Hand-over note after the visit to the refinery fire brigade.

They want a tracked firefighting robot with a water cannon, so that no firefighter has to stand near a burning tank or inside a smoke-filled hall. The operator drives it by radio from up to 1 km, and it works from the brigade's own hose line.

**Water**
- 40 L/s of water or foam solution at 10 bar at the nozzle. The line can reach 12 bar.
- Long jet, wide spray and foam. Jet and spray are changed from the remote.
- Aim from level to 80° up, and 80° to each side. It must not tip over under its own jet.
- If power or signal fails, the water stops and the robot stays where it is, also on a slope.

**Driving**
- 1 m/s, 30° ramps, 120 mm steps, 2.5 hours on a charge.
- A charged hose can drag on it with 2.4 kN.

**Size**
- Passes an 850 mm doorway. At most 1,200 mm long, 1,500 mm high and 260 kg.

**Must mate with**
- Their hoses have JIS B 9911 size 65 push-on couplings. We supply the male half: head 68.5 mm, neck 63.5 mm.

**Surroundings**
- Spray, flooded floors, grit and radiant heat. Electrics to IP67.
- The operator needs pictures ahead, behind and along the jet, and a gas and temperature reading.

**Business**
- About 100 a year. They compare us with imports, so the factory cost should stay under €15,000 each, with no more than €20,000 of tooling in all.

They asked twice about tipping. Another robot went over on their training ground.

---

**1. What the jet does to the robot**

At 10 bar water leaves at √(2 × 10⁶/1000) = 44.7 m/s. So 40 kg/s pushes back with 1.8 kN, or 180 N a bar. The barrel pivots 563 mm above the floor, and a level jet tips with 1.8 × 563 = 1,013 N m.

I take a light robot of 200 kg, its centre of mass estimated 0.27 m ahead of the last wheels. It resists with about 530 N m, so it goes over.

- *Wider base.* Even at 260 kg, a level jet at 12 bar (1,216 N m) needs the tracks' outer edges 0.48 m from the middle. That is about 950 mm overall, too wide for the door.
- *Limited angle (chosen).* At 35° and 12 bar (2,160 N) the jet also presses the robot down. Rearward: 1,769 × 0.563 − 1,239 × 0.553 = 311 N m. Sideways: 1,769 × 0.563 − 1,239 × 0.421 = 474 N m, against 200 × 9.81 × 0.285 = 559 N m.

A dog-point screw in the elevation flange therefore stops the barrel at 35°. Four turns out free it down to level, where the pump may give 4 bar: 720 × 0.563 = 405 N m.

**2. A low hull between two tracks**

The tracks stand 720 mm wide overall, and 733.5 mm over the guard screws. Battery, drives and electronics lie in a sealed hull between them, its floor 72 mm up. The bow slopes back below 172 mm, so a step meets the tracks first.

**3. Wheels that follow rubble**

A rigid row of wheels would lift a whole side over one stone. I use four trailing arms a side, each with a coil-over damper; the wheels on the ground rise 25–30 mm. The second arm carries a rocking pair of wheels. Springs of 4.5 mm wire give about 35 N/mm.

With the jet abeam at 35° and 12 bar, one track takes more than nine tenths of the load. The front and bogie arms are therefore S355, the others S235.

**4. Driving and holding**

Twelve sprocket teeth at 60 mm pitch move 720 mm a turn: 1.2 m/s at 100 rpm.

| Each side | N m |
|---|---|
| Needed for 2.4 kN in all: 1,200 N × 0.115 m | 138 |
| Motor 3.2 N m × 30 × 0.9, continuous | 86 |
| Short peak | 170 |
| Reducer rating | 180 |
| Spring-applied brake, 6 × 30 | 180 |

The drives pull 1.5 kN without end. A 30° ramp takes 981 N at 200 kg. The shaft runs in two 6207 bearings. At a 3 kN track load the outer one sees 3 × 76/31 = 7.4 kN, half its static rating.

**5. Where the hose pulls**

The inlet is 343 mm up, so 2.4 kN there gives 823 N m and rears the robot. Two tow eyes on the stern, 125 mm up, take the hose's strap instead: 300 N m.

**6. Water through the body**

A DN65 stainless pipe of 70.1 mm bore carries 40 L/s at 10.4 m/s. A butterfly valve sits in it between two grooved couplings. It is either open or shut, and a stored charge shuts it without power. Two nozzles upstream throw a water curtain over the covers against heat.

**7. One swivel, used twice**

A cast return bend brings the barrel back over the centreline, so the jet's push passes through both axes and the drives mainly move weight. Barrel and water, about 11 kg at no more than 0.37 m, need 40 N m. The motor gives 2.8 × 56/34 × 42 × 0.4 ≈ 77 N m, of which I count on 70, at 9°/s.

A single-start worm of 5° lead holds the aim while friction stays above 0.087, so no brake is fitted; holding under vibration is to be tested, and if the aim creeps, the gear motors need brakes. Pins stop pan at ±90° and elevation at 0° and 92°. Handwheels work both axes without power.

**8. Jet, spray and foam**

A baffle leaves a ring gap of π × 52.4 × 7.2 = 1,185 mm², which passes 40 L/s at a discharge coefficient of 0.75. A sleeve with 30 mm of stroke turns the cone into a jet. A foam barrel with twelve air holes in its collar locks on the sleeve with two screws.

**9. Power, sight and cables**

Driving takes about 700 W on average, so 2.5 h needs 1.75 kWh. The 48 V, 45 Ah pack holds 2.16 kWh.

The radio is a bought 1,200 m unit with four video channels. Cameras sit in the nose, on the nozzle and on a rear tower that also carries the gas probe.

Eleven cables leave the hull through glands. Three run to the monitor in stainless conduit, with loops for ±90° of pan. The stop button drops the brakes and shuts the valve without the controller.

**10. What 100 a year and €20,000 of tooling allow**

Die-casting tools for the bends would use up the budget. Sand casting needs only patterns and core boxes, and both swivels use the same housing. Return bend and loop are cast apart, so each parts in one plane. The covers are folded 1.5 mm steel, not mouldings. Tracks, reducers, dampers and valve are bought.

**Making**
- Hull: stainless sheet, 3 mm tub, 6 mm sides, 8 mm deck; laser cut, folded, welded.
- Arms and carriers: laser-cut steel welded to turned bosses, pin holes drilled through the welded pair.
- Wheel discs, nozzle body, inlet nipple and coupling: turned 6061, hard anodised.
- Bends, outlet elbow, swivel housings: A356, sand cast and machined.
- Worm wheels: phosphor bronze in two halves, teeth milled from the parting face. Worms: hardened 420 stainless.

**Assembly**
1. Weld the hull; bolt on the running gear with three M12 screws a side.
2. Fit bearing units, gear motors and sprockets.
3. Fit battery, tray and wiring.
4. Bolt on the stand, then the bench-built monitor.
5. Close the lids; lower in the feed pipe with its valve.
6. Slide the wired body on from the front; add tower, hatch and foam barrel.
7. Lever on and tension the tracks; add guards and antenna.

For service, with the body off and the cables on valve and drive lid freed, the feed pipe lifts out after one coupling and two nuts, which frees the drive lid. Changing the battery means taking the body off; charging does not.

**Check against the brief**
- 40 L/s at 10 bar: to be tested. The 55 mm inlet bore runs at 16.8 m/s, and 12 bar leaves only 2 bar for losses. Those from inlet to nozzle are to be summed first; if they come to more, the 60 to 64 mm bores of swivels and bends must grow.
- Aim: up to 80° and 80° to each side met. Down to level: missed by remote, as the stop screw must first be backed out by hand. Full flow below 35°: missed. A stop driven by remote, locked while the pressure is too high, must replace the screw; its drive, lock and cable are to be worked out. Full flow lower down needs outriggers and friction of 1,800/1,962 = 0.92; would 4 bar do there?
- No tipping: met by calculation on level ground, within the angle and pressure limits and without hose pull; to be tested, above all on slopes. It needs floor friction of 0.55 at 12 bar, so it may slide on wet, smooth floors. Missed if the pump is suddenly run up with the stop screw out: a level jet at 12 bar tips with 1,216 N m, and the valve takes 15 s and cannot catch it. So the valve needs a second pressure sensor, downstream of it, and a fast drive that throttles the jet to what aim, slope, floor and hose pull allow; those limits are to be worked out, its speed and the surge in the hose tested.
- Jet and spray by remote: met with the foam barrel off, missed with it on. Two screws hold the foam barrel, and it is changed by hand: may the robot drive back for that?
- Foam, length of the jet, and 12 bar in the line: to be tested.
- Water stops, robot holds: provided for the jet and the tracks; to be tested. The curtain, upstream of the valve, does not stop with them: it runs until the hose is shut off at the pump. That part is missed: may it run on, to shield the robot? If not, it needs its own valve that shuts without power.
- 1 m/s: met, 1.2.
- 30° ramp: drive force met; grip and balance to be tested.
- 120 mm step: to be tested.
- 2.4 kN hose drag: one eye sees 2,400/(2 × 11 × 8) = 14 MPa, but the 3 mm stern wall that it is welded to is still to be calculated. The drives give the pull for short spells, but a 200 kg robot would need friction of 1.2. Missed on ordinary floors; about 1.6 kN at 0.8. Even 260 kg would hold only 2.0 kN: can the brigade charge the hose on arrival, and forgo the curtain until then?
- 2.5 h: met at the estimated 700 W, with 3.1 h; the draw is to be tested.
- Doorway: met, 733.5 mm. Height: met, about 1,310 mm. Length: met with the barrel upright, about 1,075 mm; missed with it level, about 1,620 mm. With the foam barrel off it is 876 mm behind the pivot plus 318 ahead: 1,194 mm. May the limit count with the barrel up?
- 260 kg: 200 kg estimated; to be weighed.
- Hose coupling: head and neck met, 68.5 and 63.5 mm; latching with the brigade's hoses to be tested.
- 1 km radio: rated 1,200 m; to be tested.
- Pictures, gas and temperature: met in clear air; missed in thick smoke, which blinds these cameras. A thermal one must take the radio's fourth channel; its place, window and cable are to be worked out, and its sight through smoke tested.
- IP67: sealed hull and rated outside units; to be tested. Spray actuator and gas probe stand in the spray, so they too are bought to IP67. The upper body is vented and drains.
- Grit: wheels and drives run in sealed bearings; the arms' open bronze bushes are to be tested.
- Heat: to be tested. The curtain works only with a charged hose.
- €15,000 and tooling: not costed; both must be worked out before release. Sand casting, the shared swivel, folded covers and bought running parts serve them.

The model that follows still lacks the remote stop, the valve's fast drive with its downstream sensor, and the thermal camera. We will release the robot only once they are all made, the brigade has said yes to all five questions (or the curtain has its own valve), and every calculation and test above is passed, first of all tipping trials with the new valve drive and stop.

design.py (build123d, millimetres) builds the pieces and their assembly, and ends with product, the parts list, where each made piece names the folder of its shop programs. Its other words: bodies: what moves as one, the first standing still; joins: how the copies of a body hold; joints: a tree, each at 0 in the pose drawn; stops: copies that meet at the end of a range; loops: pins that close a linkage; couples: gears, screws, belts and cables; springs: their two ends; order: each copy with the way it comes from, and how far; show: about six seconds of the product at work; yearly: how many are made in a year; spec: the ratings, loads, sizes and flows of such a product; drives: what moves each axis; tools: tool points with their payload; harnesses: wires and cables with their ends, holds and runs, cut to length. Part 1 of 5:

FILE: design.py
"""Tracked firefighting robot with a 40 L/s water and foam monitor.

x runs rearward from the front tip of the tracks, z up from the floor; the robot's left side is -y.
"""
from collections import defaultdict
from contextlib import contextmanager
from math import acos, atan, atan2, cos, degrees, dist, hypot, pi, radians, sin, sqrt, tan

from build123d import *


SIDES = {"left": -1, "right": 1}
PITCH = {3: 0.5, 4: 0.7, 5: 0.8, 6: 1.0, 8: 1.25, 10: 1.5, 12: 1.75}
CLEAR = {3: 3.4, 4: 4.5, 5: 5.5, 6: 6.6, 8: 9, 10: 11, 12: 13.5}
CLINCH_HOLE = {4: 5.4, 5: 6.4}
WATER_BAR, JET_REACTION, HOSE_DRAG = 12, 1800, 2400
# The jet pushes back with 180 N a bar. From SAFE_ELEVATION up it can't tip the robot at WATER_BAR, and a stop screw keeps the barrel there.
# With that screw backed out the barrel comes down to level, for transport or for work with the pump set to JET_BAR at most.
SAFE_ELEVATION, JET_BAR = 35, {0: 4, 15: 5.5, 30: 8}

# Rubber track 150 x 60 x 38
TRACK_Y, TRACK_W, TRACK_LINKS = 285, 150, 38
BAND, CORD, TREAD = 12, 8.5, 8
HORN_H, HORN_IN, HORN_OUT = 17, 33.5, 39.5  # the discs guide the horns after 1.5; the carrier plates lie 3.5 off
WINDOW_L, WINDOW_W = 30, 24
FRONT_BOW, REAR_BOW = 400, 650

# Wheels: places are (x, z), widths count from the middle of the track
WHEEL_D, IDLER_D = 84, 165
WHEEL_Z = TREAD + BAND + WHEEL_D / 2
IDLER, TOP_ROLLER, SPROCKET = (108, 224), (449, 314), (888, 173)
HUB_D, HUB_END = 44, 39
DISC_IN, IDLER_IN, DISC_OUT, NUT_SEAT = 41, 45, 68, 52
CAP_T, WHEEL_CAP_D, WHEEL_CAP_R, IDLER_CAP_D, IDLER_CAP_R = 2, 60, 21, 86, 34
IDLER_RECESS = (44, 134, 10)  # in the inner face: from diameter, to diameter, depth
AXLE_THREAD, HUB_SEAT_DEEP = (48.5, 67.5), 11.15  # the axle nuts leave the bearings 0.3 of end float
AXLE_SOCKET = (5, 6)  # across flats, depth: a key holds the axle against its nuts
HUB_BORE, NECK_D, NECK_BORE = 30, 27, 21
REAR_NECKS, BOGIE_NECKS = ((-11, 11),), ((-24, -15), (15, 24))  # at full bump the sprocket's teeth and the arm plates pass here
B7001, B6202, B6207, FOUR_POINT = (12, 28, 8), (15, 35, 11), (35, 72, 17), (70, 90, 10)  # bore, outside, width

# Suspension: places on an arm count from its pivot
PLATE_T = 6
BOGIE_IN, ARM_IN, CARRIER_IN, SLIDER_PLAY = 8, 16.5, 24, 0.3
SLIDER_IN = CARRIER_IN - PLATE_T - SLIDER_PLAY
PIVOT_X, PIVOT_Z = (154, 313, 487, 636), 177
ARM_KNEE, ARM_EYE, ARM_END = (67, -56, 14), (81, -60), (121, WHEEL_Z - PIVOT_Z)
FRONT_END, FRONT_TOE = (96, WHEEL_Z - PIVOT_Z), (3, -75)
ARM_R, HUB_RING_R, BOSS_D, PIN_D, PIN_HOLE = 17, 28, 22, 10, 10.1
BOGIE_HALF = 62
ARM_SWING = 13  # to the damper's bump stop
BOGIE_SWING = [-14, 8]  # it stays level with its arm at full bump; the rubber track ends its rocking
BUSH_D, BUSH_L, BUSH_FLANGE, END_PLAY = 12, 12, 1, 0.3
SHOCK_L, SHOCK_LEAN, SHOCK_SEAT = 110, 10, 19
SPRING_D, SPRING_WIRE, SPRING_COILS, SPRING_FREE = 30, 4.5, 7, 80
POSTS, POST_D, POST_BORE = ((290, 225), (474, 225), (690, 225)), 32, 13
TIES = ((250, 286), (345, 286))
SLIDER_Z, SLIDER_BOLTS, SLIDER_END, SLIDER_TRAVEL, JACK_X = 260, (270, 304), 345, (-25, 15), 362
JACK_BLOCK, SLIDER_BLOCK, JACK_L, JACK_WINDOW = (25, 30), (90, 20), 80, (57, 38)
SLIDER_H, GUIDE_BAR, GUIDES_X = 34, (25, 10), (219, 322)  # the slider runs between two pairs of bars, which take the idler's load
GUIDES = [(x, SLIDER_Z + way * ((SLIDER_H + GUIDE_BAR[1]) / 2 + SLIDER_PLAY)) for x in GUIDES_X for way in (-1, 1)]

# Side guards
GUARD_Y, GUARD_T = 362, 2
GUARD_OUTLINE = ((115, 156, 5), (275, 156), (298, 184), (944, 184, 16), (902, 266, 12), (455, 351, 60), (106, 293, 10),
                 (52, 257, 45), (52, 198, 45))
RIB_T, GUARD_RIB_X, GUARD_RIB_Z, GUARD_RIB_H = 3, (520, 900), 230, 25
GUARD_SCREWS = ((224, 260), (345, 248), (539, 248), (662, 260))

# Sprocket and its shaft
SPROCKET_TEETH, SPROCKET_R, SPROCKET_TIP_R, SPROCKET_T = 12, 106, 117, 15
SPROCKET_HOLE_D, SPROCKET_HOLE_R, SPROCKET_BOLT_R, SPROCKET_PILOT, SPROCKET_CAP_D = 25, 80, 48, 60, 114
HOUSING_L, HOUSING_PILOT, HOUSING_BOLT_R, HOUSING_FLANGE_D, HOUSING_FLANGE_T = 56, 85, 54, 136, 10
REDUCER_W, MOTOR_Y, MOTOR_DROP, DRIVE_RATIO = 92, 144, 15, 30
KEY_W, KEY_SEAT_W, HUB_KEYWAY, HOUSING_GROOVE, SPROCKET_CAP_T = 8, 7.98, 18.3, (121, 129), 34
SHAFT_KEYS, KEY_L, HUB_NOSE = ((25, -70), (30, 61.5)), 45, 20  # seat, start from the hull's side

# Hull
HULL_X0, HULL_X1, HULL_Y, HULL_Z0, HULL_Z1, HULL_CHAMFER = 70, 959, 202.5, 72, 280, 30
CHIN_RUN, CHIN_RISE = 80, 100  # the bow slopes back behind the tracks' front runs, so that a step meets only them
TUB_T, HULL_SIDE_T, HULL_DECK_T = 3, 6, 8
HULL_IN = HULL_Y - HULL_SIDE_T
BATTERY_BAY, DRIVE_BAY, BAY_Y, LID_LAP, LID_T, GASKET_T = (94, 266), (450, 904), 174, 21, 3, 3
MEMBER_X, MEMBER_W, MEMBER_H, MEMBER_HOLES_Y = (165, 235, 470, 884), 20, 12, (76, 160)
GASKET_W, GASKET_SET, LID_SCREW_OUT = 6.5, 2, 14  # the lids seat on the collars of their bosses
LID_BOSS_D, LID_BOSS_L, POST_BOSS_D, POST_BOSS_L, VENT_AT = 12, 17, 24, 27, (345, 160)  # blind bosses keep the hull tight
BULKHEAD_X = 268
TOW_EYE, TOW_Y, TOW_T, TOW_HOLE_D = (983, 125), 168, 8, 22  # low on the stern, for a tow line or the hose's strap
BODY_SCREWS_X, BODY_SCREW_Z, BODY_REST_X = (190, 540, 700), 293, 935
CABLE_D, CONDUIT_D, ARMOUR_D = 5.6, 6.8, 8.5
RAIL_AT, TIE_PITCH = (432, 179), 12
GLANDS = {"nozzle camera": ((303, -104), CABLE_D), "nozzle": ((330, -120), CONDUIT_D), "elevation": ((357, -104), CONDUIT_D), "pan": ((388, -108), CONDUIT_D),
          "nose camera": ((306, -160), CABLE_D), "antenna": ((388, -142), CABLE_D), "valve": ((352, 122), CABLE_D),
          "nose": ((306, 130), CONDUIT_D), "tower": ((390, 104), CABLE_D), "rear camera": ((352, -140), CABLE_D), "tail": ((385, 160), CABLE_D)}  # place, bore
BRIDGE_T, BRIDGE_TIE_DROP, BRIDGE_BARS = 3, 18, {"nozzle camera": -18, "nozzle": -6, "elevation": 6, "pan": 18}
STERN_UNITS = {"Main breaker": (35, 205), "Auxiliary breaker": (35, 245), "Charge socket": (-45, 215)}  # (y, z) on the hull's rear wall
BREAKER_SIZE, BREAKER_POLES_Y = (19, 64, 48), 18

# Upper body: corners of the right half, on the outside of the sheet
SKIN_T = 1.5
BODY_X0, BODY_X1, BODY_Y, BODY_Z0 = 63, 963, HULL_Y + SKIN_T, 282
NOSE, BROW = (BODY_X0, BODY_Y, 367), (BODY_X0, 108, 394)
DECK_REAR, HIP, TAIL = (583, 145, 448), (743, BODY_Y, 411), (BODY_X1, BODY_Y, 386)
HOOD_XZ, DECK_FRONT_X, RIDGE_Z, LIP_X = (135, 420), 411, 409, 636
LEDGE_W, LEDGE_SCREW_Y, LEDGE_SCREWS_X = 30, 185, (716, 795, 937)
DECK_SCREW_Y, HATCH_SCREWS_X, LIP_SCREW_X = 100, (437, 547), 618
RISER_HOLE_D, CABLE_NOTCH = 126, (56, 84)
DECK_SLOT_Y, HATCH_TONGUE_X = (-70, 50), 385
CHEEK_SLOTS, CHEEK_SLOT_X, CHEEK_SLOT_PITCH = 11, 160, 19
GRILLE_AT, GRILLE_SLOTS, GRILLE_PITCH = (692, 379), 9, 7.2
NOSE_Z, LAMP_Y, RANGER_Y, NOSE_CAMERA_Y, NOSE_SLOTS = 337, 114, -31, 31, ((61, 16), (68, 28))  # slots: y, length
SHELF_Y, SHELF_Z, BEACON_X, ANTENNA_X = -157, 374, 777, (857, 936)
STOP_AT = (135, 345)  # (y, z) on the tail

# Tower
TOWER_Y, TOWER_CHAMFER, TOWER_BACK, TOWER_TOP = 48, 10, 776, 717
TOWER_FOOT_X, TOWER_KNEE, TOWER_BROW_X = 624, (592, 598), 658
PROBE_X, REAR_CAMERA_Z, SENSOR_SCREW_R = 715, 661, 18
COVER_RIBS_X, COVER_RIB_Y, COVER_RIB_H = (648, 770), 135, 18
TOWER_SCREWS = tuple((x, y) for x in (662, 755) for y in (-30, 30))

# Waterway in the body
PAN_X, FEED_Z = 340, 343
FEED_D, FEED_WALL, FEED_ELBOW_R, FEED_END = 76.1, 3, 63.5, 925  # DN65 pipe and short elbow
STAND_W, STAND_T, STAND_BOLT, STAND_LEG_Y, STAND_FOOT = 112, 10, 43, 46, (36, 76)
STAND_TOP = FEED_Z + FEED_ELBOW_R + STAND_T
SUPPORT_X, SUPPORT_BOLT = 926, (948, 62)
VALVE_L, VALVE_BORE, VALVE_STEM, VALVE_HEEL = 96, 65, 12, 53  # grooved-end butterfly valve DN65
VALVE_DRIVE = ((108, 192), (-40, 40), (-58, 54))  # the actuator's box on the valve's ISO 5211 flange: along the stem, up, rearward
END_SEAT, END_GROOVE_W, END_GROOVE_D, GROOVED_L = 15.9, 8, 72.3, 32  # cut groove for 76.1 pipe, ISO 6182-12
CLAMP_D, CLAMP_BOLT_Y, CLAMP_BOLT_L, CLAMP_LUG_H, CLAMP_GASKET = 100, 61, 45, 16, (90, 25)  # rigid grooved coupling DN65
VALVE_X = PAN_X + FEED_ELBOW_R + GROOVED_L + VALVE_L / 2
FEED_START = VALVE_X + VALVE_L / 2 + GROOVED_L
GAUGE_PORT, GAUGE_BOSS_L = (670, 20), 22  # x, angle from +y: in the straight pipe, upstream of the valve
LEG_T, SUPPORT_T = 6, 4
SPRAY_PORTS, SPRAY_BOSS_D, SPRAY_BOSS_L, SPRAY_CORE, SPRAY_TAPPED = ((583, 108), (609, 72)), 20, 67, 11.8, 12  # x, angle from +y
INLET_THREAD, INLET_PITCH = 75.18, 2.309  # G 2 1/2
SPRAY_THREAD, SPRAY_PITCH = 13.16, 1.337  # G 1/4
INLET_FLANGE_X, INLET_END_X, INLET_SOCKET_L, INLET_SEAT = 1036, 1080, 34, 10
HEAD_D, HEAD_L, SPIGOT_D, SPIGOT_BORE, RELEASE_TRAVEL = 68.5, 20, 63.5, 55, 15  # JIS B 9911 (Machino) size 65, male
RELEASE_Z = (INLET_FLANGE_X - FEED_END - 4, INLET_END_X - FEED_END - HEAD_L)
SPIGOT_THREAD, SPIGOT_PITCH, SPIGOT_THREAD_Z, SPIGOT_SEAL_Z = 63, 1.5, (58, 78), 85
RISER_D, RISER_TOP, RISER_GROOVE = 90, 533, (74, 82)

# Swivel, the same for pan and elevation: z from the outer face of the sleeve's flange, the worm on the +x side
WATER_D, FLANGE_D, FLANGE_T, FLANGE_BOLT_R, PILOT_D, PILOT_H = 60, 122, 12, 51, 90, 3
SWIVEL_Z0, SWIVEL_Z1, SWIVEL_WAIST, SWIVEL_D, BEND_FLANGE_T = 13, 95, 108, 114, 13
SWIVEL_BEARINGS_Z, SEAL_D, SEAL_Z = (17, 65), 66, 87
CIRCLIP_Z = SWIVEL_BEARINGS_Z[1] + FOUR_POINT[2]
FACE_GROOVE, CORD_D, GROOVE_W, GROOVE_DEEP = (70, 78), 3, 4.15, 2.3
REGISTER_H = PILOT_H + 0.2
SEAL_FLANGE_D, SEAL_FLANGE_T, WEEP_D, WEEP_AT = 94, 2.5, 3, (195, 77)
SKIRT_D, SKIRT_BORE, SKIRT_DRAIN_Z, SWIVEL_FLOAT = 88.4, 84.4, 78, 0.05
STOP_PIN_D, STOP_PIN_L, STOP_PIN_AT, STOP_PIN_HOLE, STOP_GROOVE = 6, 16, 62.5, 5.98, (6.4, 3.5)
STOP_SCREW_AT, STOP_SCREW_TURNS = STOP_PIN_AT - SAFE_ELEVATION, 4  # it runs ahead of the pin in the same groove
WORM_Z, WORM_MODULE, WORM_PITCH_D, WHEEL_TEETH, WHEEL_FACE, WORM_HALF = 51, 2, 23, 42, 14, 16
WHEEL_RIM_D, THROAT_R, ROOT_THROAT_R = 89.4, WORM_PITCH_D / 2 - WORM_MODULE, WORM_PITCH_D / 2 + 1.25 * WORM_MODULE
WORM_X, WORM_LEAD = (WORM_MODULE * WHEEL_TEETH + WORM_PITCH_D) / 2, pi * WORM_MODULE
LEAD_ANGLE = degrees(atan(WORM_MODULE / WORM_PITCH_D))
WORM_BACKLASH, SPUR_BACKLASH, NIPPLE_SEAT = 0.2, 0.1, 2
GREASE_PORTS = {"pan": (180, WORM_Z), "elevation": (220, 36)}  # angle, z: each axis has its nipple in one, and a drain plug in the other
WORM_BOSS_END, WORM_BOSS_ROOT, WORM_BOSS_X, WORM_BOSS_H, WORM_SCREWS, WORM_SCREW_DEPTH = 50, 12, 73, 58, (20, 42), 13
WORM_SHAFT_D, WORM_END, WORM_TAIL, HANDWHEEL_SEAT, CROSS_PIN_IN = 10, 112, -66, 98, 7
SPUR_MODULE, GEAR_TEETH, PINION_TEETH, GEAR_FACE, GEAR_L, GEAR_SEAT = 1, 56, 34, 10, 19, 63
MOTOR_OFFSET, MOTOR_SCREW_R = SPUR_MODULE * (GEAR_TEETH + PINION_TEETH) / 2, 17
BOX_X0, BOX_X1, BOX_H, BOX_BASE_T, BOX_CUP_T, BOX_POCKET = -39, 77, 68, 12, 26, 22  # from the worm's axis
BOX_STEP_X, BOX_STEP, BEARING_PROUD = -20.5, 7, 2
BOX_SCREWS = ((-31, 26), (-31, -26), (70, 0))
WORM_CAP, WORM_FLOAT, WORM_SEAL_D, MOTOR_SHAFT_D, COUPLING_BORE = (38, 56, 6), 0.2, 16, 8, 10.03
HANDWHEEL_D, HANDWHEEL_DISH, GEAR_MOTOR_L, ENCODER_L, ENCODER_FLANGE_T = 108, 28, 133, 38, 3
CLIP_T, CLIP_EYE = 1.5, (14, 6.3)

# Return bend and outlet elbow
ELEVATION_AT, ELEVATION_Y, WORM_SLANT, BARREL_ANGLE = (204, 563), 54, 20, 92
RANGES = {"pan": [-90, 90], "elevation": [-BARREL_ANGLE, 0]}
SLEEVE_TURN = {"pan": 225, "elevation": BARREL_ANGLE + WORM_SLANT - 45}
BEND_D, BEND_BORE, CROWN_Z, CROWN_JOINT_Y, LOOP_R, NECK_L = 76, 64, 725, 130, 42, 6
ELBOW_D, ELBOW_BORE, ELBOW_END, SOCKET_BLEND = 74, 62, 66, 3
LONG_WHEEL_SEAT, LUG_T, LUG_HOLE = 269, 15, 11

# Nozzle and foam barrel: z along the barrel from the elevation axis
SOCKET_D, SOCKET_END, SPIDER_Z, SPIDER_T, SPIDER_D = 82, 112, 78, 6, 63.5
NOZZLE_D, NOZZLE_BORE, NOZZLE_MOUTH, BAFFLE_D, BAFFLE_Z = 70, 56, 283, 58, 256
# The baffle throws a cone of 120 degrees through a gap of 1185 mm2, 40 L/s at 1 MPa. The sleeve, forward, turns the cone into a jet;
# drawn back, it lets it pass as a spray, for which the foam barrel is taken off.
SPRAY_ANGLE, BAFFLE_GAP, BAFFLE_NOSE_Z, SPIDER_SPOKES, SPOKE_W = 60, 7.2, 307, 4, 7
NOZZLE_THREAD, NOZZLE_PITCH, NOZZLE_THREAD_END, NOZZLE_SEALS_Z = 68, 2, 101, (107, 240)
SLEEVE_D, SLEEVE_Z0, SLEEVE_Z1, SLEEVE_STROKE, SLEEVE_FLARE = 90, 191, 318, 30, 12
COLLAR_D, COLLAR_Z0, COLLAR_Z1, AIR_HOLE_Z, COLLAR_SCREW_Z, BARREL_SCREW_Z = 113, 278, 354, 343, 292, 367
AIR_HOLES, AIR_HOLE_D, COLLAR_SCREWS_AT, BARREL_SCREWS_AT = 12, 12, (-138, 42), (-160, -40, 80)
BARREL_D, BARREL_WALL, TAPER_Z0, TAPER_Z1, TIP_D, TIP_Z, BEAD_D = 114.3, 2, 597, 655, 92, 747, 3
ACTUATOR_TURN, ACTUATOR_R, ACTUATOR_Z, ROD_D, ROD_PIN_Z = -102, 63, 84, 17, 242
SLEEVE_LUG_Z, SLEEVE_LUG_T, SLEEVE_LUG_SCREWS_Z, SADDLE_SCREW_AT = 236, 27, (243, 256), 28
BRACKET_T, CAMERA_R, CAMERA_CLAMP_Z, CAMERA_CLAMP_T, CAMERA_D = 16, 91, 120, 20, 22
CAMERA_POST_T, CAMERA_POST_R, COLLAR_SPIGOT, COLLAR_GROOVE_D, COLLAR_GROOVE_W = 8, 73, (110.8, 24), 82, 6

# Electrics in the hull
BATTERY_X, BATTERY_SIZE = 180, (160, 290, 175)
BATTERY_BEVEL, CRADLE_LIP = 50, 25  # the pack's lower front edge and the cradle's front lip follow the chin
BATTERY_WELL, BATTERY_HANDLE = (-15, 50, 115), (58, 138, 15)  # the sockets' well: from x, half width, floor; handles: from y, to y, height
TRAY_T, MOUNT_H, CRADLE_T, BATTERY_PLAY, PAD_T, PAD_SET, STRAP_W = 4, 12, 2, 1, 5, 3.5, 30
TRAY_Z = HULL_Z0 + TUB_T + MEMBER_H + MOUNT_H + TRAY_T
BOARD_AT, BOARD_SIZE, BOARD_T, BOARD_LIFT = (530, 0), (120, 150), 1.6, 10
BOARD_HOLES = tuple((x, y) for x in (-55, 55) for y in (-70, 0, 70))
UNITS = {"Motor driver": (((800, -44), (800, 44)), (130, 76, 40)), "Radio unit": (((542, -125),), (96, 70, 28)),
         "Converter": (((542, 125),), (96, 70, 32)), "Contactor": (((685, 48),), (44, 50, 58)),
         "Stop relay": (((640, -5),), (60, 44, 30)), "Negative bar": (((668, -62),), (84, 24, 18))}  # places, size


# ---------------------------------------------------------------- sketches and features used throughout

def polar(r, angle, about=(0, 0)):
    return about[0] + r * cos(radians(angle)), about[1] + r * sin(radians(angle))


def circle_of(r, count, start=0, about=(0, 0)):
    return [polar(r, start + 360 * k / count, about) for k in range(count)]


def corners_of(width, height, about=(0, 0)):
    return [(about[0] + i * width / 2, about[1] + j * height / 2) for i in (-1, 1) for j in (-1, 1)]


def level(z, up=1):
    """A plane at height z that looks up or down."""
    return Plane((0, 0, z), (1, 0, 0), (0, 0, up))


def radial(r, angle, z):
    """A plane on a cylinder about Z that looks outward."""
    return Plane((*polar(r, angle), z), (0, 0, 1), (*polar(1, angle), 0))


def outline(*corners):
    """A polygon in XY; a corner (x, y, r) is rounded."""
    with BuildSketch(mode=Mode.PRIVATE) as sketch:
        points = [c[:2] for c in corners]
        turning = sum(a[0] * b[1] - b[0] * a[1] for a, b in zip(points, points[1:] + points[:1]))
        Polygon(*(points if turning > 0 else points[::-1]), align=None)
        for x, y, r in (c for c in corners if len(c) == 3):
            fillet(sketch.vertices().sort_by_distance((x, y, 0))[0], r)
    return sketch.face()


def wraps(circles):
    """For a band laid anticlockwise round circles (x, y, r): the angle at which it meets each, and its wrap."""
    normals = [degrees(atan2(b[1] - a[1], b[0] - a[0]) - acos(max(-1, min(1, (a[2] - b[2]) / dist(a[:2], b[:2])))))
               for a, b in zip(circles, circles[1:] + circles[:1])]
    return [(normals[k - 1], (normals[k] - normals[k - 1]) % 360) for k in range(len(circles))]


def band_round(*circles, grow=0):
    """The face that such a band encloses."""
    arcs = [Edge.make_three_point_arc(*(polar(r + grow, start + wrap * f, (x, y)) for f in (0, 0.5, 1)))
            for (x, y, r), (start, wrap) in zip(circles, wraps(circles))]
    runs = [Edge.make_line(a @ 1, b @ 0) for a, b in zip(arcs, arcs[1:] + arcs[:1])]
    return Face(Wire([edge for pair in zip(arcs, runs) for edge in pair]))


def half_section(outside, inside=(), edge=0.5):
    """Half section of a turned piece from its steps (diameter, from z, to z); a gap between steps is a cone."""
    inside = inside or [(0, outside[0][1], outside[-1][2])]
    points = [(d / 2, z) for d, *ends in outside for z in ends] + [(d / 2, z) for d, *ends in inside for z in ends][::-1]
    points = [Vector(p) for p, q in zip(points, points[1:] + points[:1]) if p != q]
    broken = []
    for a, b, c in zip(points[-1:] + points, points, points[1:] + points[:1]):
        come, go = (b - a).normalized(), (c - b).normalized()
        size = min(edge, (b - a).length / 2, (c - b).length / 2)
        broken += [b - come * size, b + go * size] if size > 0.1 and b.X > 0 and come.cross(go).Z > 0.99 else [b]
    broken = [p for p, q in zip(broken, broken[1:] + broken[:1]) if (p - q).length > 1e-6]
    return Face(Wire.make_polygon([(p.X, 0, p.Y) for p in broken]))


def rod(d, z0, z1, at=(0, 0), plane=Plane.XY, mode=Mode.ADD):
    with Locations(plane.location * Pos(*at, (z0 + z1) / 2)):
        Cylinder(d / 2, abs(z1 - z0), mode=mode)


def block(xs, ys, zs, radius=0, mode=Mode.ADD):
    corners = [(xs[i], ys[j], radius)[:3 if radius else 2] for i, j in ((0, 0), (1, 0), (1, 1), (0, 1))]
    extrude(Pos(Z=zs[0]) * outline(*corners), zs[1] - zs[0], dir=(0, 0, 1), mode=mode)


def hexagon(across, z0, z1, mode=Mode.ADD):
    extrude(Pos(Z=z0) * outline(*circle_of(across / sqrt(3), 6)), z1 - z0, dir=(0, 0, 1), mode=mode)


def groove(d0, d1, z0, z1):
    revolve(half_section([(d1, z0, z1)], [(d0, z0, z1)], edge=0), Axis.Z, mode=Mode.SUBTRACT)


def drill(plane, points, d, depth):
    with Locations(*[plane.location * Pos(*p, -depth / 2) for p in points]):
        Cylinder(d / 2, depth, mode=Mode.SUBTRACT)


def blind(plane, points, d, depth):
    """Holes that end in the drill's point."""
    drill(plane, points, d, depth)
    with Locations(*[plane.location * Pos(*p, -depth - 0.15 * d) for p in points]):
        Cone(0, d / 2, 0.3 * d, mode=Mode.SUBTRACT)


def tap(plane, points, size, depth):
    """Blind threads, their core drilled two pitches deeper."""
    drill(plane, points, size, depth)
    blind(plane, points, size - PITCH[size], depth + 2 * PITCH[size])


def slot(plane, a, b, width, depth):
    extrude(plane * band_round((*a, width / 2), (*b, width / 2)), depth, dir=-plane.z_dir, mode=Mode.SUBTRACT)


def half_tooth(module, teeth, backlash, r, rise=0):
    """Half the angle that an involute tooth of 20 degrees fills at a radius; rise: how far the cutter stands out from its full depth."""
    pitch_r = module * teeth / 2
    base_r = pitch_r * cos(radians(20))
    involute = lambda r: tan(acos(min(base_r / r, 1))) - acos(min(base_r / r, 1))
    return degrees((pi * module / 2 - backlash + 2 * rise * tan(radians(20))) / (2 * pitch_r) + involute(pitch_r) - involute(r))


def gear_outline(module, teeth, backlash):
    """Spur teeth, one of them on +X."""
    pitch_r = module * teeth / 2
    tip_r, root_r = pitch_r + module, pitch_r - 1.25 * module
    half = lambda r: half_tooth(module, teeth, backlash, r)
    edges, step = [], 360 / teeth
    for k in range(teeth):
        at = lambda r, side, turn=0: polar(r, (k + turn) * step + side * half(r))
        edges += [Edge.make_three_point_arc(at(root_r, -1), at(pitch_r, -1), at(tip_r, -1)),
                  Edge.make_three_point_arc(at(tip_r, -1), at(tip_r, 0), at(tip_r, 1)),
                  Edge.make_three_point_arc(at(tip_r, 1), at(pitch_r, 1), at(root_r, 1)),
                  Edge.make_three_point_arc(at(root_r, 1), at(root_r, 0, 0.5), at(root_r, -1, 1))]
    return Face(Wire(edges))


def pipe(d, *path, radius):
    """A solid rod along a path in XY, its corners bent to the radius."""
    with BuildLine(mode=Mode.PRIVATE) as centre:
        FilletPolyline(*path, radius=radius)
    start = Plane(Vector(path[0]), (0, 0, 1), Vector(path[1]) - Vector(path[0]))
    return Solid.sweep(Face(Wire.make_circle(d / 2, start)), centre.wire())


# Sheet metal. A panel is a list of corners on one face of the sheet, anticlockwise as seen from that side.

def normal_of(panel):
    points = [Vector(p) for p in panel]
    return sum((a.cross(b) for a, b in zip(points, points[1:] + points[:1])), Vector()).normalized()


def on_panel(panel, x=None, y=None, z=None):
    """The point of the panel's plane that has the two coordinates given."""
    normal, given = normal_of(panel), (x, y, z)
    rest = normal.dot(Vector(panel[0])) - sum(n * v for n, v in zip(normal, given) if v is not None)
    return tuple(rest / n if v is None else v for n, v in zip(normal, given))


def spot_on(panel, **where):
    """A plane on the panel at that point."""
    normal = normal_of(panel)
    along = Vector(0, 1, 0) if abs(normal.X) > 0.9 else Vector(1, 0, 0)
    return Plane(on_panel(panel, **where), along - normal * along.dot(normal), normal)


def inset(panel, *gaps):
    """The panel with each edge drawn in by its gap, to make room for the sheet that is welded to it."""
    points, normal = [Vector(p) for p in panel], normal_of(panel)
    inward = [normal.cross(b - a).normalized() for a, b in zip(points, points[1:] + points[:1])]
    moved = []
    for k, p in enumerate(points):
        u, v, g, h = inward[k - 1], inward[k], gaps[k - 1], gaps[k]
        c = u.dot(v)
        moved.append(tuple(p + (u * (g - h * c) + v * (h - g * c)) / (1 - c * c)))
    return moved


def relieved(panel, k, size=3):
    """The panel with a corner clipped where two bends meet."""
    corner = Vector(panel[k])
    return [*panel[:k], *[tuple(corner + (Vector(panel[j % len(panel)]) - corner).normalized() * size) for j in (k - 1, k + 1)], *panel[k + 1:]]


def across(*corners):
    """A panel from the corners of its right half and those opposite them."""
    return [*corners, *[(x, -y, z) for x, y, z in corners[::-1]]]


def strip(profile, half_width):
    """The panels of a strip along Y that is folded to a profile in (x, z); the sheet lies to its right."""
    return [across((a[0], half_width, a[1]), (b[0], half_width, b[1]))[::-1] for a, b in zip(profile, profile[1:])]


def fold(panels, t, radius=None, parents=None):
    """Adds a sheet of thickness t behind the panels; each is bent from its parent, as a rule the one before."""
    radius, normals = radius or t, [normal_of(p) for p in panels]
    flats, bends = [[Vector(p) for p in panel] for panel in panels], []
    for child, parent in enumerate(parents or range(len(panels) - 1), 1):
        n, m = normals[parent], normals[child]
        along, angle = n.cross(m).normalized(), n.get_angle(m)
        corner = min(map(Vector, panels[parent]), key=lambda p: abs(m.dot(p - Vector(panels[child][0]))))
        convex = sum(n.dot(p - corner) for p in flats[child]) < 0
        setback = (radius + t * convex) * tan(radians(angle / 2))
        ways = [n.cross(along) * (1 if convex else -1), along.cross(m) * (1 if convex else -1)]
        for k, way in zip((parent, child), ways):
            kept, past = [], lambda p: way.dot(p - corner) - setback
            for a, b in zip(flats[k], flats[k][1:] + flats[k][:1]):
                kept += [a] * (past(a) > 0)
                if past(a) * past(b) < 0:
                    kept.append(a + (b - a) * past(a) / (past(a) - past(b)))
            flats[k] = kept
        bends.append((parent, child, corner, along, ways, setback, angle, convex))
    for points, normal in zip(flats, normals):
        extrude(Face(Wire.make_polygon(points)), t, dir=-normal)
    for parent, child, corner, along, ways, setback, angle, convex in bends:
        spans = [[along.dot(p - corner) for p in flats[k] if abs(way.dot(p - corner) - setback) < 1e-6]
                 for k, way in zip((parent, child), ways)]
        a, b = (corner + ways[0] * setback + along * s for s in (max(map(min, spans)), min(map(max, spans))))
        n = normals[parent]
        centre = a - n * (radius + t) if convex else a + n * radius
        revolve(Face(Wire.make_polygon([a, b, b - n * t, a - n * t])), Axis(centre, along), angle)


# ---------------------------------------------------------------- running gear

def bow(a, b, r):
    """The circle of radius r along which the stiff track bows out between two wheels."""
    span, to_a, to_b = dist(a[:2], b[:2]), r - a[2] + 0.05, r - b[2] + 0.05
    turn = acos((span ** 2 + to_a ** 2 - to_b ** 2) / (2 * span * to_a))
    return (*polar(to_a, degrees(atan2(b[1] - a[1], b[0] - a[0]) + turn), a), r)


def on_arm(k, place):
    return PIVOT_X[k] + place[0], PIVOT_Z + place[1]


def shock_top(k):
    return polar(SHOCK_L, 90 - SHOCK_LEAN, on_arm(k, ARM_EYE))


def track_circles():
    first, second, last = ((*on_arm(k, p), WHEEL_D / 2) for k, p in ((0, FRONT_TOE), (0, FRONT_END), (3, ARM_END)))
    idler, sprocket = (*IDLER, IDLER_D / 2), (*SPROCKET, SPROCKET_R)
    return (sprocket, (*TOP_ROLLER, WHEEL_D / 2), idler, bow(idler, first, FRONT_BOW), first, second, last,
            bow(last, sprocket, REAR_BOW))


def track_links(phase):
    """A place on the track's inner face for each link, X pointing outward; phase 0 is the sprocket's rear tooth."""
    circles, runs = track_circles(), []
    for a, b, (start, wrap) in zip(circles, circles[1:] + circles[:1], wraps(circles)):
        runs.append((radians(wrap) * (a[2] + CORD), a, start, wrap))
        runs.append((dist(polar(a[2], start + wrap, a), polar(b[2], start + wrap, b)), a, start + wrap, 0))
    length, places = sum(run[0] for run in runs), []
    for k in range(TRACK_LINKS):
        s = (radians(-runs[0][2] % 360) * (SPROCKET_R + CORD) + (k + phase) * length / TRACK_LINKS) % length
        for span, circle, start, wrap in runs:
            if 0 <= s < span:
                places.append(Pos(*circle[:2]) * Rot(Z=start + wrap * s / span) * Pos(circle[2], 0 if wrap else s))
            s -= span
    return places


def make_track():
    with BuildPart() as link:
        top = BAND + TREAD
        extrude(Pos(Z=14) * outline((BAND - 4, -19), (top, -10), (top, 10), (BAND - 4, 19)), TRACK_W / 2 - 14)
        extrude(Pos(Z=14) * outline((BAND - 6, 0), (top - 1, 0), (top - 2, 24), (BAND - 8, 27)), 14)
        extrude(Pos(Z=HORN_IN) * outline((2, -11), (2, 11), (-HORN_H, 4), (-HORN_H, -4)), HORN_OUT - HORN_IN)
        mirror(about=Plane.XY)
    with BuildPart() as track:
        extrude(band_round(*track_circles(), grow=BAND), TRACK_W / 2, both=True)
        extrude(band_round(*track_circles()), TRACK_W / 2, both=True, mode=Mode.SUBTRACT)
        with Locations(*track_links(0.5)):
            add(link.part)
        with Locations(*[at * Pos(X=BAND / 2) for at in track_links(0)]):
            Box(2 * BAND, WINDOW_L, WINDOW_W, mode=Mode.SUBTRACT)
    return track.part


def wheel_hub(necks=()):
    seat = HUB_END - HUB_SEAT_DEEP
    middle = [(HUB_BORE, -seat, 1 - seat), (NECK_BORE, 1 - seat, seat - 1), (HUB_BORE, seat - 1, seat)] if necks else [(HUB_BORE, -seat, seat)]
    with BuildPart() as hub:
        revolve(half_section([(HUB_D, -HUB_END, HUB_END)], [(B6202[1], -HUB_END, -seat), *middle, (B6202[1], seat, HUB_END)]), Axis.Z)
        for neck in necks:
            groove(NECK_D, HUB_D, *neck)
    return hub.part


def make_wheel_hub():
    return wheel_hub()


def make_rear_hub():
    return wheel_hub(REAR_NECKS)


def make_bogie_hub():
    return wheel_hub(BOGIE_NECKS)


def make_wheel_axle():
    seat, (neck, end) = HUB_END - B6202[2], AXLE_THREAD
    with BuildPart() as axle:
        revolve(half_section([(12, -end, -neck), (B6202[0], -neck, -seat), (20, -seat, seat), (B6202[0], seat, neck),
                              (12, neck, end)], edge=0.7), Axis.Z)
        groove(9.4, 12, neck, neck + 3)
        groove(9.4, 12, -neck - 3, -neck)
        flats, deep = AXLE_SOCKET
        for up in (-1, 1):
            hexagon(flats, *sorted((up * end, up * (end - deep))), mode=Mode.SUBTRACT)
            blind(level(up * end, up), [(0, 0)], flats, deep + 2)
    return axle.part


def disc(d, inner_face, cap_r):
    with BuildPart() as wheel:
        revolve(half_section([(21, HUB_END, inner_face), (d - 3, inner_face, inner_face), (d, inner_face + 1.5, DISC_OUT - 1.5),
                              (d - 3, DISC_OUT, DISC_OUT)],
                             [(B6202[0] + 0.05, HUB_END, 49), (12.5, 49, NUT_SEAT), (32, NUT_SEAT, DISC_OUT)]), Axis.Z)
        tap(level(DISC_OUT), circle_of(cap_r, 4), 4, 8)
    return wheel.part


def make_wheel_disc():
    return disc(WHEEL_D, DISC_IN, WHEEL_CAP_R)


def make_idler_disc():
    blank, (d0, d1, deep) = disc(IDLER_D, IDLER_IN, IDLER_CAP_R), IDLER_RECESS
    with BuildPart() as wheel:
        add(blank)
        groove(d0, d1, IDLER_IN, IDLER_IN + deep)
    return wheel.part


def cap(d, screw_r):
    with BuildPart() as cover:
        rod(d, 0, CAP_T)
        drill(level(CAP_T), circle_of(screw_r, 4), CLEAR[4], CAP_T)
    return cover.part


def make_wheel_cap():
    return cap(WHEEL_CAP_D, WHEEL_CAP_R)


def make_idler_cap():
    return cap(IDLER_CAP_D, IDLER_CAP_R)


def upper_arm():
    """From the pivot to the shock absorber's eye, the same on all four arms."""
    top = level(PLATE_T)
    extrude(band_round((0, 0, ARM_R), ARM_KNEE), PLATE_T)
    rod(2 * ARM_R + 2, 0, PLATE_T, ARM_EYE)
    slot(top, (25, -22), (38, -34), 13, PLATE_T)
    drill(top, [(0, 0)], BOSS_D + 0.2, PLATE_T)
    drill(top, [ARM_EYE], PIN_HOLE, PLATE_T)


def make_arm_plate():
    with BuildPart() as plate:
        extrude(band_round((66, -60, ARM_R - 1), (*ARM_END, ARM_R)), PLATE_T)
        rod(2 * HUB_RING_R, 0, PLATE_T, ARM_END)
        upper_arm()
        drill(level(PLATE_T), [ARM_END], HUB_D + 0.2, PLATE_T)
    return plate.part


def make_bogie_arm_plate():
    with BuildPart() as plate:
        extrude(band_round((66, -60, ARM_R - 1), (*ARM_END, ARM_R)), PLATE_T)
        extrude(band_round((*ARM_EYE, 15), (*ARM_END, ARM_R - 1), (116, -94, 13)), PLATE_T)
        upper_arm()
        slot(level(PLATE_T), (94, -84), (104, -93), 11, PLATE_T)
        drill(level(PLATE_T), [ARM_END], PIN_HOLE, PLATE_T)
    return plate.part


def make_front_arm_plate():
    with BuildPart() as plate:
        extrude(band_round((70, -62, ARM_R), (*FRONT_END, ARM_R + 4)), PLATE_T)
        extrude(band_round((*FRONT_TOE, 19), (*FRONT_END, 19)), PLATE_T)
        for hub in (FRONT_END, FRONT_TOE):
            rod(2 * HUB_RING_R, 0, PLATE_T, hub)
        upper_arm()
        drill(level(PLATE_T), [FRONT_END, FRONT_TOE], HUB_D + 0.2, PLATE_T)
    return plate.part


def make_bogie_plate():
    hubs = [(-BOGIE_HALF, 0), (BOGIE_HALF, 0)]
    with BuildPart() as plate:
        block((-BOGIE_HALF, BOGIE_HALF), (-18, 18), (0, PLATE_T))
        for hub in hubs:
            rod(2 * HUB_RING_R, 0, PLATE_T, hub)
        drill(level(PLATE_T), hubs, HUB_D + 0.2, PLATE_T)
        drill(level(PLATE_T), [(0, 0)], BOSS_D + 0.2, PLATE_T)
    return plate.part


def pivot_boss(between):
    half = between - END_PLAY - BUSH_FLANGE
    with BuildPart() as boss:
        revolve(half_section([(BOSS_D, -half, half)], [(BUSH_D, -half, half)]), Axis.Z)
    return boss.part


def make_arm_boss():
    return pivot_boss(CARRIER_IN)


def make_bogie_boss():
    return pivot_boss(ARM_IN)


def make_pivot_bush():
    with BuildPart() as bush:
        revolve(half_section([(BUSH_D, -BUSH_L, 0), (18, 0, BUSH_FLANGE)], [(PIN_D + 0.06, -BUSH_L, BUSH_FLANGE)], edge=0.3), Axis.Z)
    return bush.part


def make_carrier_plate():
    top, (roller_x, roller_z) = level(PLATE_T), TOP_ROLLER
    with BuildPart() as plate:
        extrude(outline((150, 196), (758, 196, 10), (758, 250, 10), (725, 278, 10), (roller_x, 278), (roller_x, 296), (375, 296, 10),
                        (362, 306, 10), (214, 306, 10), (156, 250, 10)), PLATE_T)
        extrude(band_round((roller_x, roller_z, HUB_RING_R), (roller_x - 36, 262, 10), (roller_x + 36, 262, 10)), PLATE_T)
        for x in PIVOT_X:
            extrude(band_round((x, PIVOT_Z, ARM_R), (x + 20, 225, 24)), PLATE_T)
        drill(top, [(x, PIVOT_Z) for x in PIVOT_X] + [shock_top(k) for k in range(4)], PIN_HOLE, PLATE_T)
        drill(top, [TOP_ROLLER], HUB_D + 0.2, PLATE_T)
        drill(top, POSTS, POST_D + 0.2, PLATE_T)
        drill(top, TIES, CLEAR[10], PLATE_T)
        drill(top, GUARD_SCREWS, 10.2, PLATE_T)
        with Locations(*[(*p, PLATE_T / 2) for p in GUIDES]):  # the bars' ends are welded in from outside and ground flush
            Box(GUIDE_BAR[0] + 0.2, GUIDE_BAR[1] + 0.2, PLATE_T, mode=Mode.SUBTRACT)
        slot(top, *[(x + travel, SLIDER_Z) for x, travel in zip(SLIDER_BOLTS, SLIDER_TRAVEL)], CLEAR[10], PLATE_T)
        (length, height), nut = JACK_WINDOW, JACK_X + JACK_BLOCK[0]  # a spanner reaches jack screw and lock nut with the track on
        block((nut, nut + length), (SLIDER_Z - height / 2, SLIDER_Z + height / 2), (0, PLATE_T), 4, mode=Mode.SUBTRACT)
    return plate.part


def make_carrier_post():
    length = TRACK_Y + CARRIER_IN + PLATE_T - HULL_Y
    with BuildPart() as post:
        revolve(half_section([(POST_D, 0, length)], [(POST_BORE, 0, length)]), Axis.Z)
    return post.part


def make_carrier_spacer():
    with BuildPart() as spacer:
        revolve(half_section([(18, -CARRIER_IN, CARRIER_IN)], [(11, -CARRIER_IN, CARRIER_IN)], edge=0), Axis.Z)
    return spacer.part


def make_slider_plate():
    with BuildPart() as plate:
        extrude(band_round((*IDLER, HUB_RING_R), (180, SLIDER_Z, SLIDER_H / 2)), PLATE_T)
        block((175, SLIDER_END), (SLIDER_Z - SLIDER_H / 2, SLIDER_Z + SLIDER_H / 2), (0, PLATE_T), 5)
        drill(level(PLATE_T), [IDLER], HUB_D + 0.2, PLATE_T)
        drill(level(PLATE_T), [(x, SLIDER_Z) for x in SLIDER_BOLTS], CLEAR[10], PLATE_T)
    return plate.part


def make_slider_block():
    middle = SLIDER_END - SLIDER_BLOCK[0] / 2
    with BuildPart() as bar:
        Box(*SLIDER_BLOCK, 2 * SLIDER_IN)
        drill(level(SLIDER_IN), [(x - middle, 0) for x in SLIDER_BOLTS], CLEAR[10], 2 * SLIDER_IN)
    return bar.part


def make_guide_bar():
    with BuildPart() as bar:
        Box(*GUIDE_BAR, 2 * (CARRIER_IN + PLATE_T))
    return bar.part


def make_jack_block():
    with BuildPart() as bar:
        Box(*JACK_BLOCK, 2 * CARRIER_IN)
        drill(radial(JACK_BLOCK[0] / 2, 0, 0), [(0, 0)], 10, JACK_BLOCK[0])
    return bar.part


def shock_stroke():
    eye = polar(hypot(*ARM_EYE), degrees(atan2(ARM_EYE[1], ARM_EYE[0])) + ARM_SWING)
    return SHOCK_L - dist(on_arm(0, eye), shock_top(0))


def damper_end(half_width):
    """Eye, neck and spring seat, as on both ends of the damper."""
    rod(20, -10, 10, plane=Plane.XZ)
    rod(15, -half_width + 0.2, half_width - 0.2, plane=Plane.XZ)
    rod(14, 7, SHOCK_SEAT - 4)
    rod(SPRING_D + 1, SHOCK_SEAT - 4, SHOCK_SEAT)
    rod(PIN_D + 0.1, -half_width, half_width, plane=Plane.XZ, mode=Mode.SUBTRACT)


def make_damper_body():
    mouth = SHOCK_L - SHOCK_SEAT - 5 - shock_stroke()
    with BuildPart() as body:
        damper_end(CARRIER_IN)
        rod(19, SHOCK_SEAT, mouth)
        rod(8.1, SHOCK_SEAT, mouth, mode=Mode.SUBTRACT)
    return body.part


def make_damper_rod():
    with BuildPart() as plunger:
        damper_end(ARM_IN)
        rod(19, SHOCK_SEAT, SHOCK_SEAT + 5)  # bump stop
        rod(8, SHOCK_SEAT, 68)
    return plunger.part


def make_suspension_spring():
    length = SHOCK_L - 2 * SHOCK_SEAT
    with BuildPart() as spring:
        revolve(half_section([(SPRING_D, 0, length)], [(SPRING_D - 2 * SPRING_WIRE, 0, length)], edge=0), Axis.Z)
    return spring.part


def make_side_guard():
    with BuildPart() as guard:
        extrude(outline(*GUARD_OUTLINE), GUARD_T)
        drill(level(GUARD_T), GUARD_SCREWS, CLEAR[5] + 0.5, GUARD_T)
    return guard.part


def rib(x0, x1, height):
    with BuildPart() as flat:
        extrude(outline((x0, 0), (x1, 0), (x1, height, 10), (x0, height, 10)), RIB_T)
    return flat.part


def make_guard_rib():
    return rib(*GUARD_RIB_X, GUARD_RIB_H)


def make_guard_standoff():
    length = GUARD_Y - TRACK_Y - CARRIER_IN - PLATE_T
    with BuildPart() as standoff:
        revolve(half_section([(10, -5, 0), (16, 0, length)]), Axis.Z)
        tap(level(length), [(0, 0)], 5, 12)
    return standoff.part


# ---------------------------------------------------------------- track drive: z runs outward from the hull's side

SPROCKET_SEAT = TRACK_Y - HULL_Y - SPROCKET_T / 2
SPROCKET_FACE = SPROCKET_SEAT + SPROCKET_T
SHAFT_END = SPROCKET_FACE + HUB_NOSE
DRIVE_BEARINGS_Z = (-2, 29)

HOUSING_SCREWS = {5: circle_of(HOUSING_BOLT_R, 2), 8: circle_of(HOUSING_BOLT_R, 4, 45)}  # the small ones hold it while the reducer is out
SPROCKET_BOLTS = circle_of(SPROCKET_BOLT_R, 4, -15)


def make_sprocket():
    with BuildPart() as sprocket:
        rod(2 * SPROCKET_R, 0, SPROCKET_T)
        tooth = outline((SPROCKET_R - 3, -14.5), (SPROCKET_TIP_R, -6, 4), (SPROCKET_TIP_R, 6, 4), (SPROCKET_R - 3, 14.5))
        extrude([Rot(Z=360 * k / SPROCKET_TEETH) * tooth for k in range(SPROCKET_TEETH)], SPROCKET_T)
        drill(level(SPROCKET_T), circle_of(SPROCKET_HOLE_R, 8, -15), SPROCKET_HOLE_D, SPROCKET_T)
        drill(level(SPROCKET_T), SPROCKET_BOLTS, CLEAR[8], SPROCKET_T)
        drill(level(SPROCKET_T), [(0, 0)], SPROCKET_PILOT + 0.3, SPROCKET_T)
    return sprocket.part


def make_sprocket_hub():
    z0, z1 = HOUSING_L + 3, SHAFT_END - 0.5
    with BuildPart() as hub:
        revolve(half_section([(50, z0, z0 + 4), (SPROCKET_CAP_D + 4, z0 + 4, SPROCKET_SEAT), (SPROCKET_PILOT, SPROCKET_SEAT, SPROCKET_FACE),
                              (50, SPROCKET_FACE, z1)], [(30.03, z0, z1)]), Axis.Z)
        block((0, HUB_KEYWAY), (-KEY_W / 2, KEY_W / 2), (z0, z1), mode=Mode.SUBTRACT)
        drill(level(SPROCKET_SEAT), SPROCKET_BOLTS, 8, SPROCKET_SEAT - z0 - 4)
    return hub.part


def make_sprocket_cap():
    t = SPROCKET_CAP_T
    with BuildPart() as cover:
        revolve(half_section([(SPROCKET_CAP_D, 0, t - 1), (SPROCKET_CAP_D - 2, t, t)], [(76, 0, t - 3), (0, t - 3, t)]), Axis.Z)
        with Locations(*[(*p, t) for p in SPROCKET_BOLTS]):
            CounterBoreHole(CLEAR[8] / 2, 7, 8)
    return cover.part


def make_shaft_washer():
    with BuildPart() as washer:
        rod(40, 0, 4)
        drill(level(4), [(0, 0)], CLEAR[10], 4)
    return washer.part


def make_drive_shaft():
    inner, outer = DRIVE_BEARINGS_Z
    with BuildPart() as shaft:
        revolve(half_section([(25, -90, inner - 2), (B6207[0], inner - 2, inner + B6207[2]), (42, inner + B6207[2], outer),
                              (B6207[0], outer, HOUSING_L + 3), (30, HOUSING_L + 3, SHAFT_END - 1)], edge=1), Axis.Z)
        for d, start in SHAFT_KEYS:
            slot(radial(d / 2, 0, start), (KEY_W / 2, 0), (KEY_L - KEY_W / 2, 0), KEY_SEAT_W, 4)
        tap(level(SHAFT_END - 1), [(0, 0)], 10, 24)
    return shaft.part


def make_bearing_housing():
    shoulder = DRIVE_BEARINGS_Z[1] + B6207[2]
    with BuildPart() as housing:
        revolve(half_section([(HOUSING_PILOT, 0.5 - HULL_SIDE_T, 0), (HOUSING_FLANGE_D, 0, HOUSING_FLANGE_T), (88, HOUSING_FLANGE_T, HOUSING_L)],
                             [(B6207[1], 0.5 - HULL_SIDE_T, shoulder), (62, shoulder, HOUSING_L)], edge=1), Axis.Z)
        groove(*HOUSING_GROOVE, 0, GROOVE_DEEP)
        for size, points in HOUSING_SCREWS.items():
            drill(level(HOUSING_FLANGE_T), points, CLEAR[size], HOUSING_FLANGE_T)
    return housing.part


def make_shaft_seal():
    with BuildPart() as seal:
        revolve(half_section([(62, 0, 7)], [(B6207[0], 0, 7)]), Axis.Z)
        groove(40, 57, 0, 4)
    return seal.part


# The gear motor is drawn about the sprocket's axis, with the motor toward -X and its axis MOTOR_DROP below

def motor_axis(hand):
    return Plane((-58, hand * MOTOR_DROP, MOTOR_Y - HULL_Y), (0, 0, 1), (-1, 0, 0))


def reducer_case(hand):
    face = -HULL_SIDE_T
    with BuildPart() as case:
        block((-58, 58), (-66, 66), (face - REDUCER_W - 8, face), 14)
        revolve(half_section([(B6207[1] - 0.05, face, DRIVE_BEARINGS_Z[0] - 0.2)], [(62, face, DRIVE_BEARINGS_Z[0] - 0.2)]), Axis.Z)
        rod(40.1, face - REDUCER_W - 8, face, mode=Mode.SUBTRACT)
        rod(80.2, face - 70.1, face - 29.9, mode=Mode.SUBTRACT)
        drill(level(face), circle_of(HOUSING_BOLT_R, 4, 45), 8, 18)
        drill(motor_axis(hand), [(0, 0)], 24.1, 20)
        drill(motor_axis(hand).offset(-7.9), [(0, 0)], 32.2, 6.2)
        drill(motor_axis(hand), [(0, 0)], 60.05, 3)
        drill(motor_axis(hand), corners_of(72, 72), 6, 14)
    return case.part


def make_left_reducer():
    return reducer_case(-1)


def make_right_reducer():
    return reducer_case(1)


def make_reducer_output():
    face = -HULL_SIDE_T
    with BuildPart() as wheel:
        revolve(half_section([(40, face - REDUCER_W, face - 70), (80, face - 70, face - 30), (40, face - 30, face)],
                             [(25.03, face - REDUCER_W, face)]), Axis.Z)
        block((0, 15.8), (-4, 4), (face - REDUCER_W, face), mode=Mode.SUBTRACT)
    return wheel.part


def make_reducer_input():
    with BuildPart() as pinion:
        rod(24, -17.8, -4)
        rod(32, -14, -8)
        hexagon(12.05, -17, -4, mode=Mode.SUBTRACT)
    return pinion.part


def make_drive_motor():
    with BuildPart() as motor:
        block((-45, 45), (-45, 45), (0, 10), 8)
        rod(60, -2.5, 0)
        rod(90, 10, 185)
        rod(15.1, -2.5, 185, mode=Mode.SUBTRACT)
        rod(51, 29.8, 150.2, mode=Mode.SUBTRACT)
        drill(level(10), corners_of(72, 72), CLEAR[6], 10)
        drill(level(185), circle_of(36, 3), 4, 12)
    return motor.part


def make_drive_motor_rotor():
    with BuildPart() as rotor:
        revolve(half_section([(15, -3, 30), (50, 30, 150), (15, 150, 210)]), Axis.Z)
        hexagon(12, -16, -3)
    return rotor.part


def make_drive_brake():
    with BuildPart() as brake:
        revolve(half_section([(86, 0, 32)], [(15.2, 0, 32)], edge=1), Axis.Z)
        drill(level(32), circle_of(36, 3), CLEAR[4], 32)
    return brake.part


# ---------------------------------------------------------------- hull

WALL_TOP = HULL_Z1 - HULL_DECK_T
HULL_PROFILE = ((HULL_X1, WALL_TOP), (HULL_X1, HULL_Z0 + HULL_CHAMFER), (HULL_X1 - HULL_CHAMFER, HULL_Z0),
                (HULL_X0 + CHIN_RUN, HULL_Z0), (HULL_X0, HULL_Z0 + CHIN_RISE), (HULL_X0, WALL_TOP))
STAND_BOLTS = corners_of(2 * STAND_BOLT, 2 * STAND_BOLT)
STAND_FEET = corners_of(2 * STAND_FOOT[0], 2 * STAND_FOOT[1], (PAN_X, 0))
SUPPORT_FEET = [(SUPPORT_BOLT[0], side * SUPPORT_BOLT[1]) for side in (-1, 1)]


def lid_screws(bay):
    x0, x1, y = bay[0] - LID_SCREW_OUT, bay[1] + LID_SCREW_OUT, BAY_Y + LID_SCREW_OUT
    spans = round((x1 - x0) / 115)
    return ([(x0 + (x1 - x0) * k / spans, side * y) for k in range(spans + 1) for side in (-1, 1)]
            + [(x, side * y / 3) for x in (x0, x1) for side in (-1, 1)])


def make_hull_tub():
    with BuildPart() as tub:
        fold(strip(HULL_PROFILE, HULL_IN), TUB_T, 4)
        for name, spot in STERN_UNITS.items():
            drill(Plane.YZ.offset(HULL_X1), [spot], 22.3 if name == "Charge socket" else 16.3, TUB_T)
    return tub.part


def make_hull_side():
    top = level(HULL_SIDE_T)
    with BuildPart() as side:
        extrude(outline((HULL_X1, HULL_Z1), *HULL_PROFILE[1:-1], (HULL_X0, HULL_Z1)), HULL_SIDE_T)
        for x in (*BODY_SCREWS_X, BODY_REST_X):  # ears for the body
            block((x - 14, x + 14), (WALL_TOP, BODY_SCREW_Z + 11), (0, HULL_SIDE_T), 6)
        drill(top, [(x, BODY_SCREW_Z) for x in BODY_SCREWS_X], 6, HULL_SIDE_T)
        drill(top, POSTS, POST_BOSS_D + 0.2, HULL_SIDE_T)
        drill(top, [SPROCKET], HOUSING_PILOT + 0.3, HULL_SIDE_T)
        drill(top, circle_of(HOUSING_BOLT_R, 2, 0, SPROCKET), 5, HULL_SIDE_T)
        drill(top, circle_of(HOUSING_BOLT_R, 4, 45, SPROCKET), CLEAR[8], HULL_SIDE_T)
    return side.part


def make_tow_eye():
    (x, z), foot = HULL_PROFILE[1], HULL_CHAMFER - 10
    with BuildPart() as eye:
        extrude(outline((x, z + 75), (x, z), (x - foot, z - foot), (x - foot + 6, z - foot - 6), (TOW_EYE[0] + 8, TOW_EYE[1] - 18),
                        (TOW_EYE[0] + 14, TOW_EYE[1] + 14), (x + 6, z + 75)), TOW_T)
        rod(2 * TOW_HOLE_D, 0, TOW_T, TOW_EYE)
        drill(level(TOW_T), [TOW_EYE], TOW_HOLE_D, TOW_T)
    return eye.part


def make_hull_deck():
    top = level(HULL_DECK_T)
    with BuildPart() as deck:
        block((HULL_X0, HULL_X1), (-HULL_IN, HULL_IN), (0, HULL_DECK_T))
        for bay in (BATTERY_BAY, DRIVE_BAY):
            block(bay, (-BAY_Y, BAY_Y), (0, HULL_DECK_T), 8, mode=Mode.SUBTRACT)
            drill(top, lid_screws(bay), LID_BOSS_D + 0.2, HULL_DECK_T)
        drill(top, [VENT_AT, *[spot for spot, _ in GLANDS.values()]], 16, HULL_DECK_T)
    return deck.part


def lid_boss_blank():
    return half_section([(LID_BOSS_D, -LID_BOSS_L, -GASKET_SET), (LID_BOSS_D + 2, -GASKET_SET, 0)], edge=0.3)


def make_lid_boss():
    with BuildPart() as boss:
        revolve(lid_boss_blank(), Axis.Z)
        tap(Plane.XY, [(0, 0)], 6, 11)
    return boss.part


def post_boss_blank():
    return half_section([(POST_BOSS_D, -POST_BOSS_L, -2 * HULL_SIDE_T), (35, -2 * HULL_SIDE_T, -HULL_SIDE_T), (POST_BOSS_D, -HULL_SIDE_T, -0.5)])


def make_post_boss():
    with BuildPart() as boss:
        revolve(post_boss_blank(), Axis.Z)
        tap(level(-0.5), [(0, 0)], 12, 17.5)
    return boss.part


def make_bulkhead():
    floor = HULL_Z0 + TUB_T
    with BuildPart() as wall:
        block((-HULL_IN, HULL_IN), (floor, WALL_TOP), (0, TUB_T), 8)
        block((-140, 140), (floor + 35, WALL_TOP - 35), (0, TUB_T), 25, mode=Mode.SUBTRACT)
    return wall.part


def make_cable_rail():
    with BuildPart() as rail:
        block((-14, 14), (-HULL_IN, HULL_IN), (0, BRIDGE_T))
        with BuildSketch():
            with GridLocations(0, TIE_PITCH, 1, 32):
                SlotOverall(11, 5)
        extrude(amount=BRIDGE_T, mode=Mode.SUBTRACT)
    return rail.part


def make_cross_member():
    with BuildPart() as bar:
        block((-MEMBER_W / 2, MEMBER_W / 2), (-190, 190), (0, MEMBER_H))
        drill(level(MEMBER_H), [(0, side * y) for y in MEMBER_HOLES_Y for side in (-1, 1)], 6, MEMBER_H)
    return bar.part


def lid(bay):
    with BuildPart() as plate:
        block((bay[0] - LID_LAP, bay[1] + LID_LAP), (-BAY_Y - LID_LAP, BAY_Y + LID_LAP), (0, LID_T), 7)
        drill(level(LID_T), lid_screws(bay), 7, LID_T)
    return plate.part
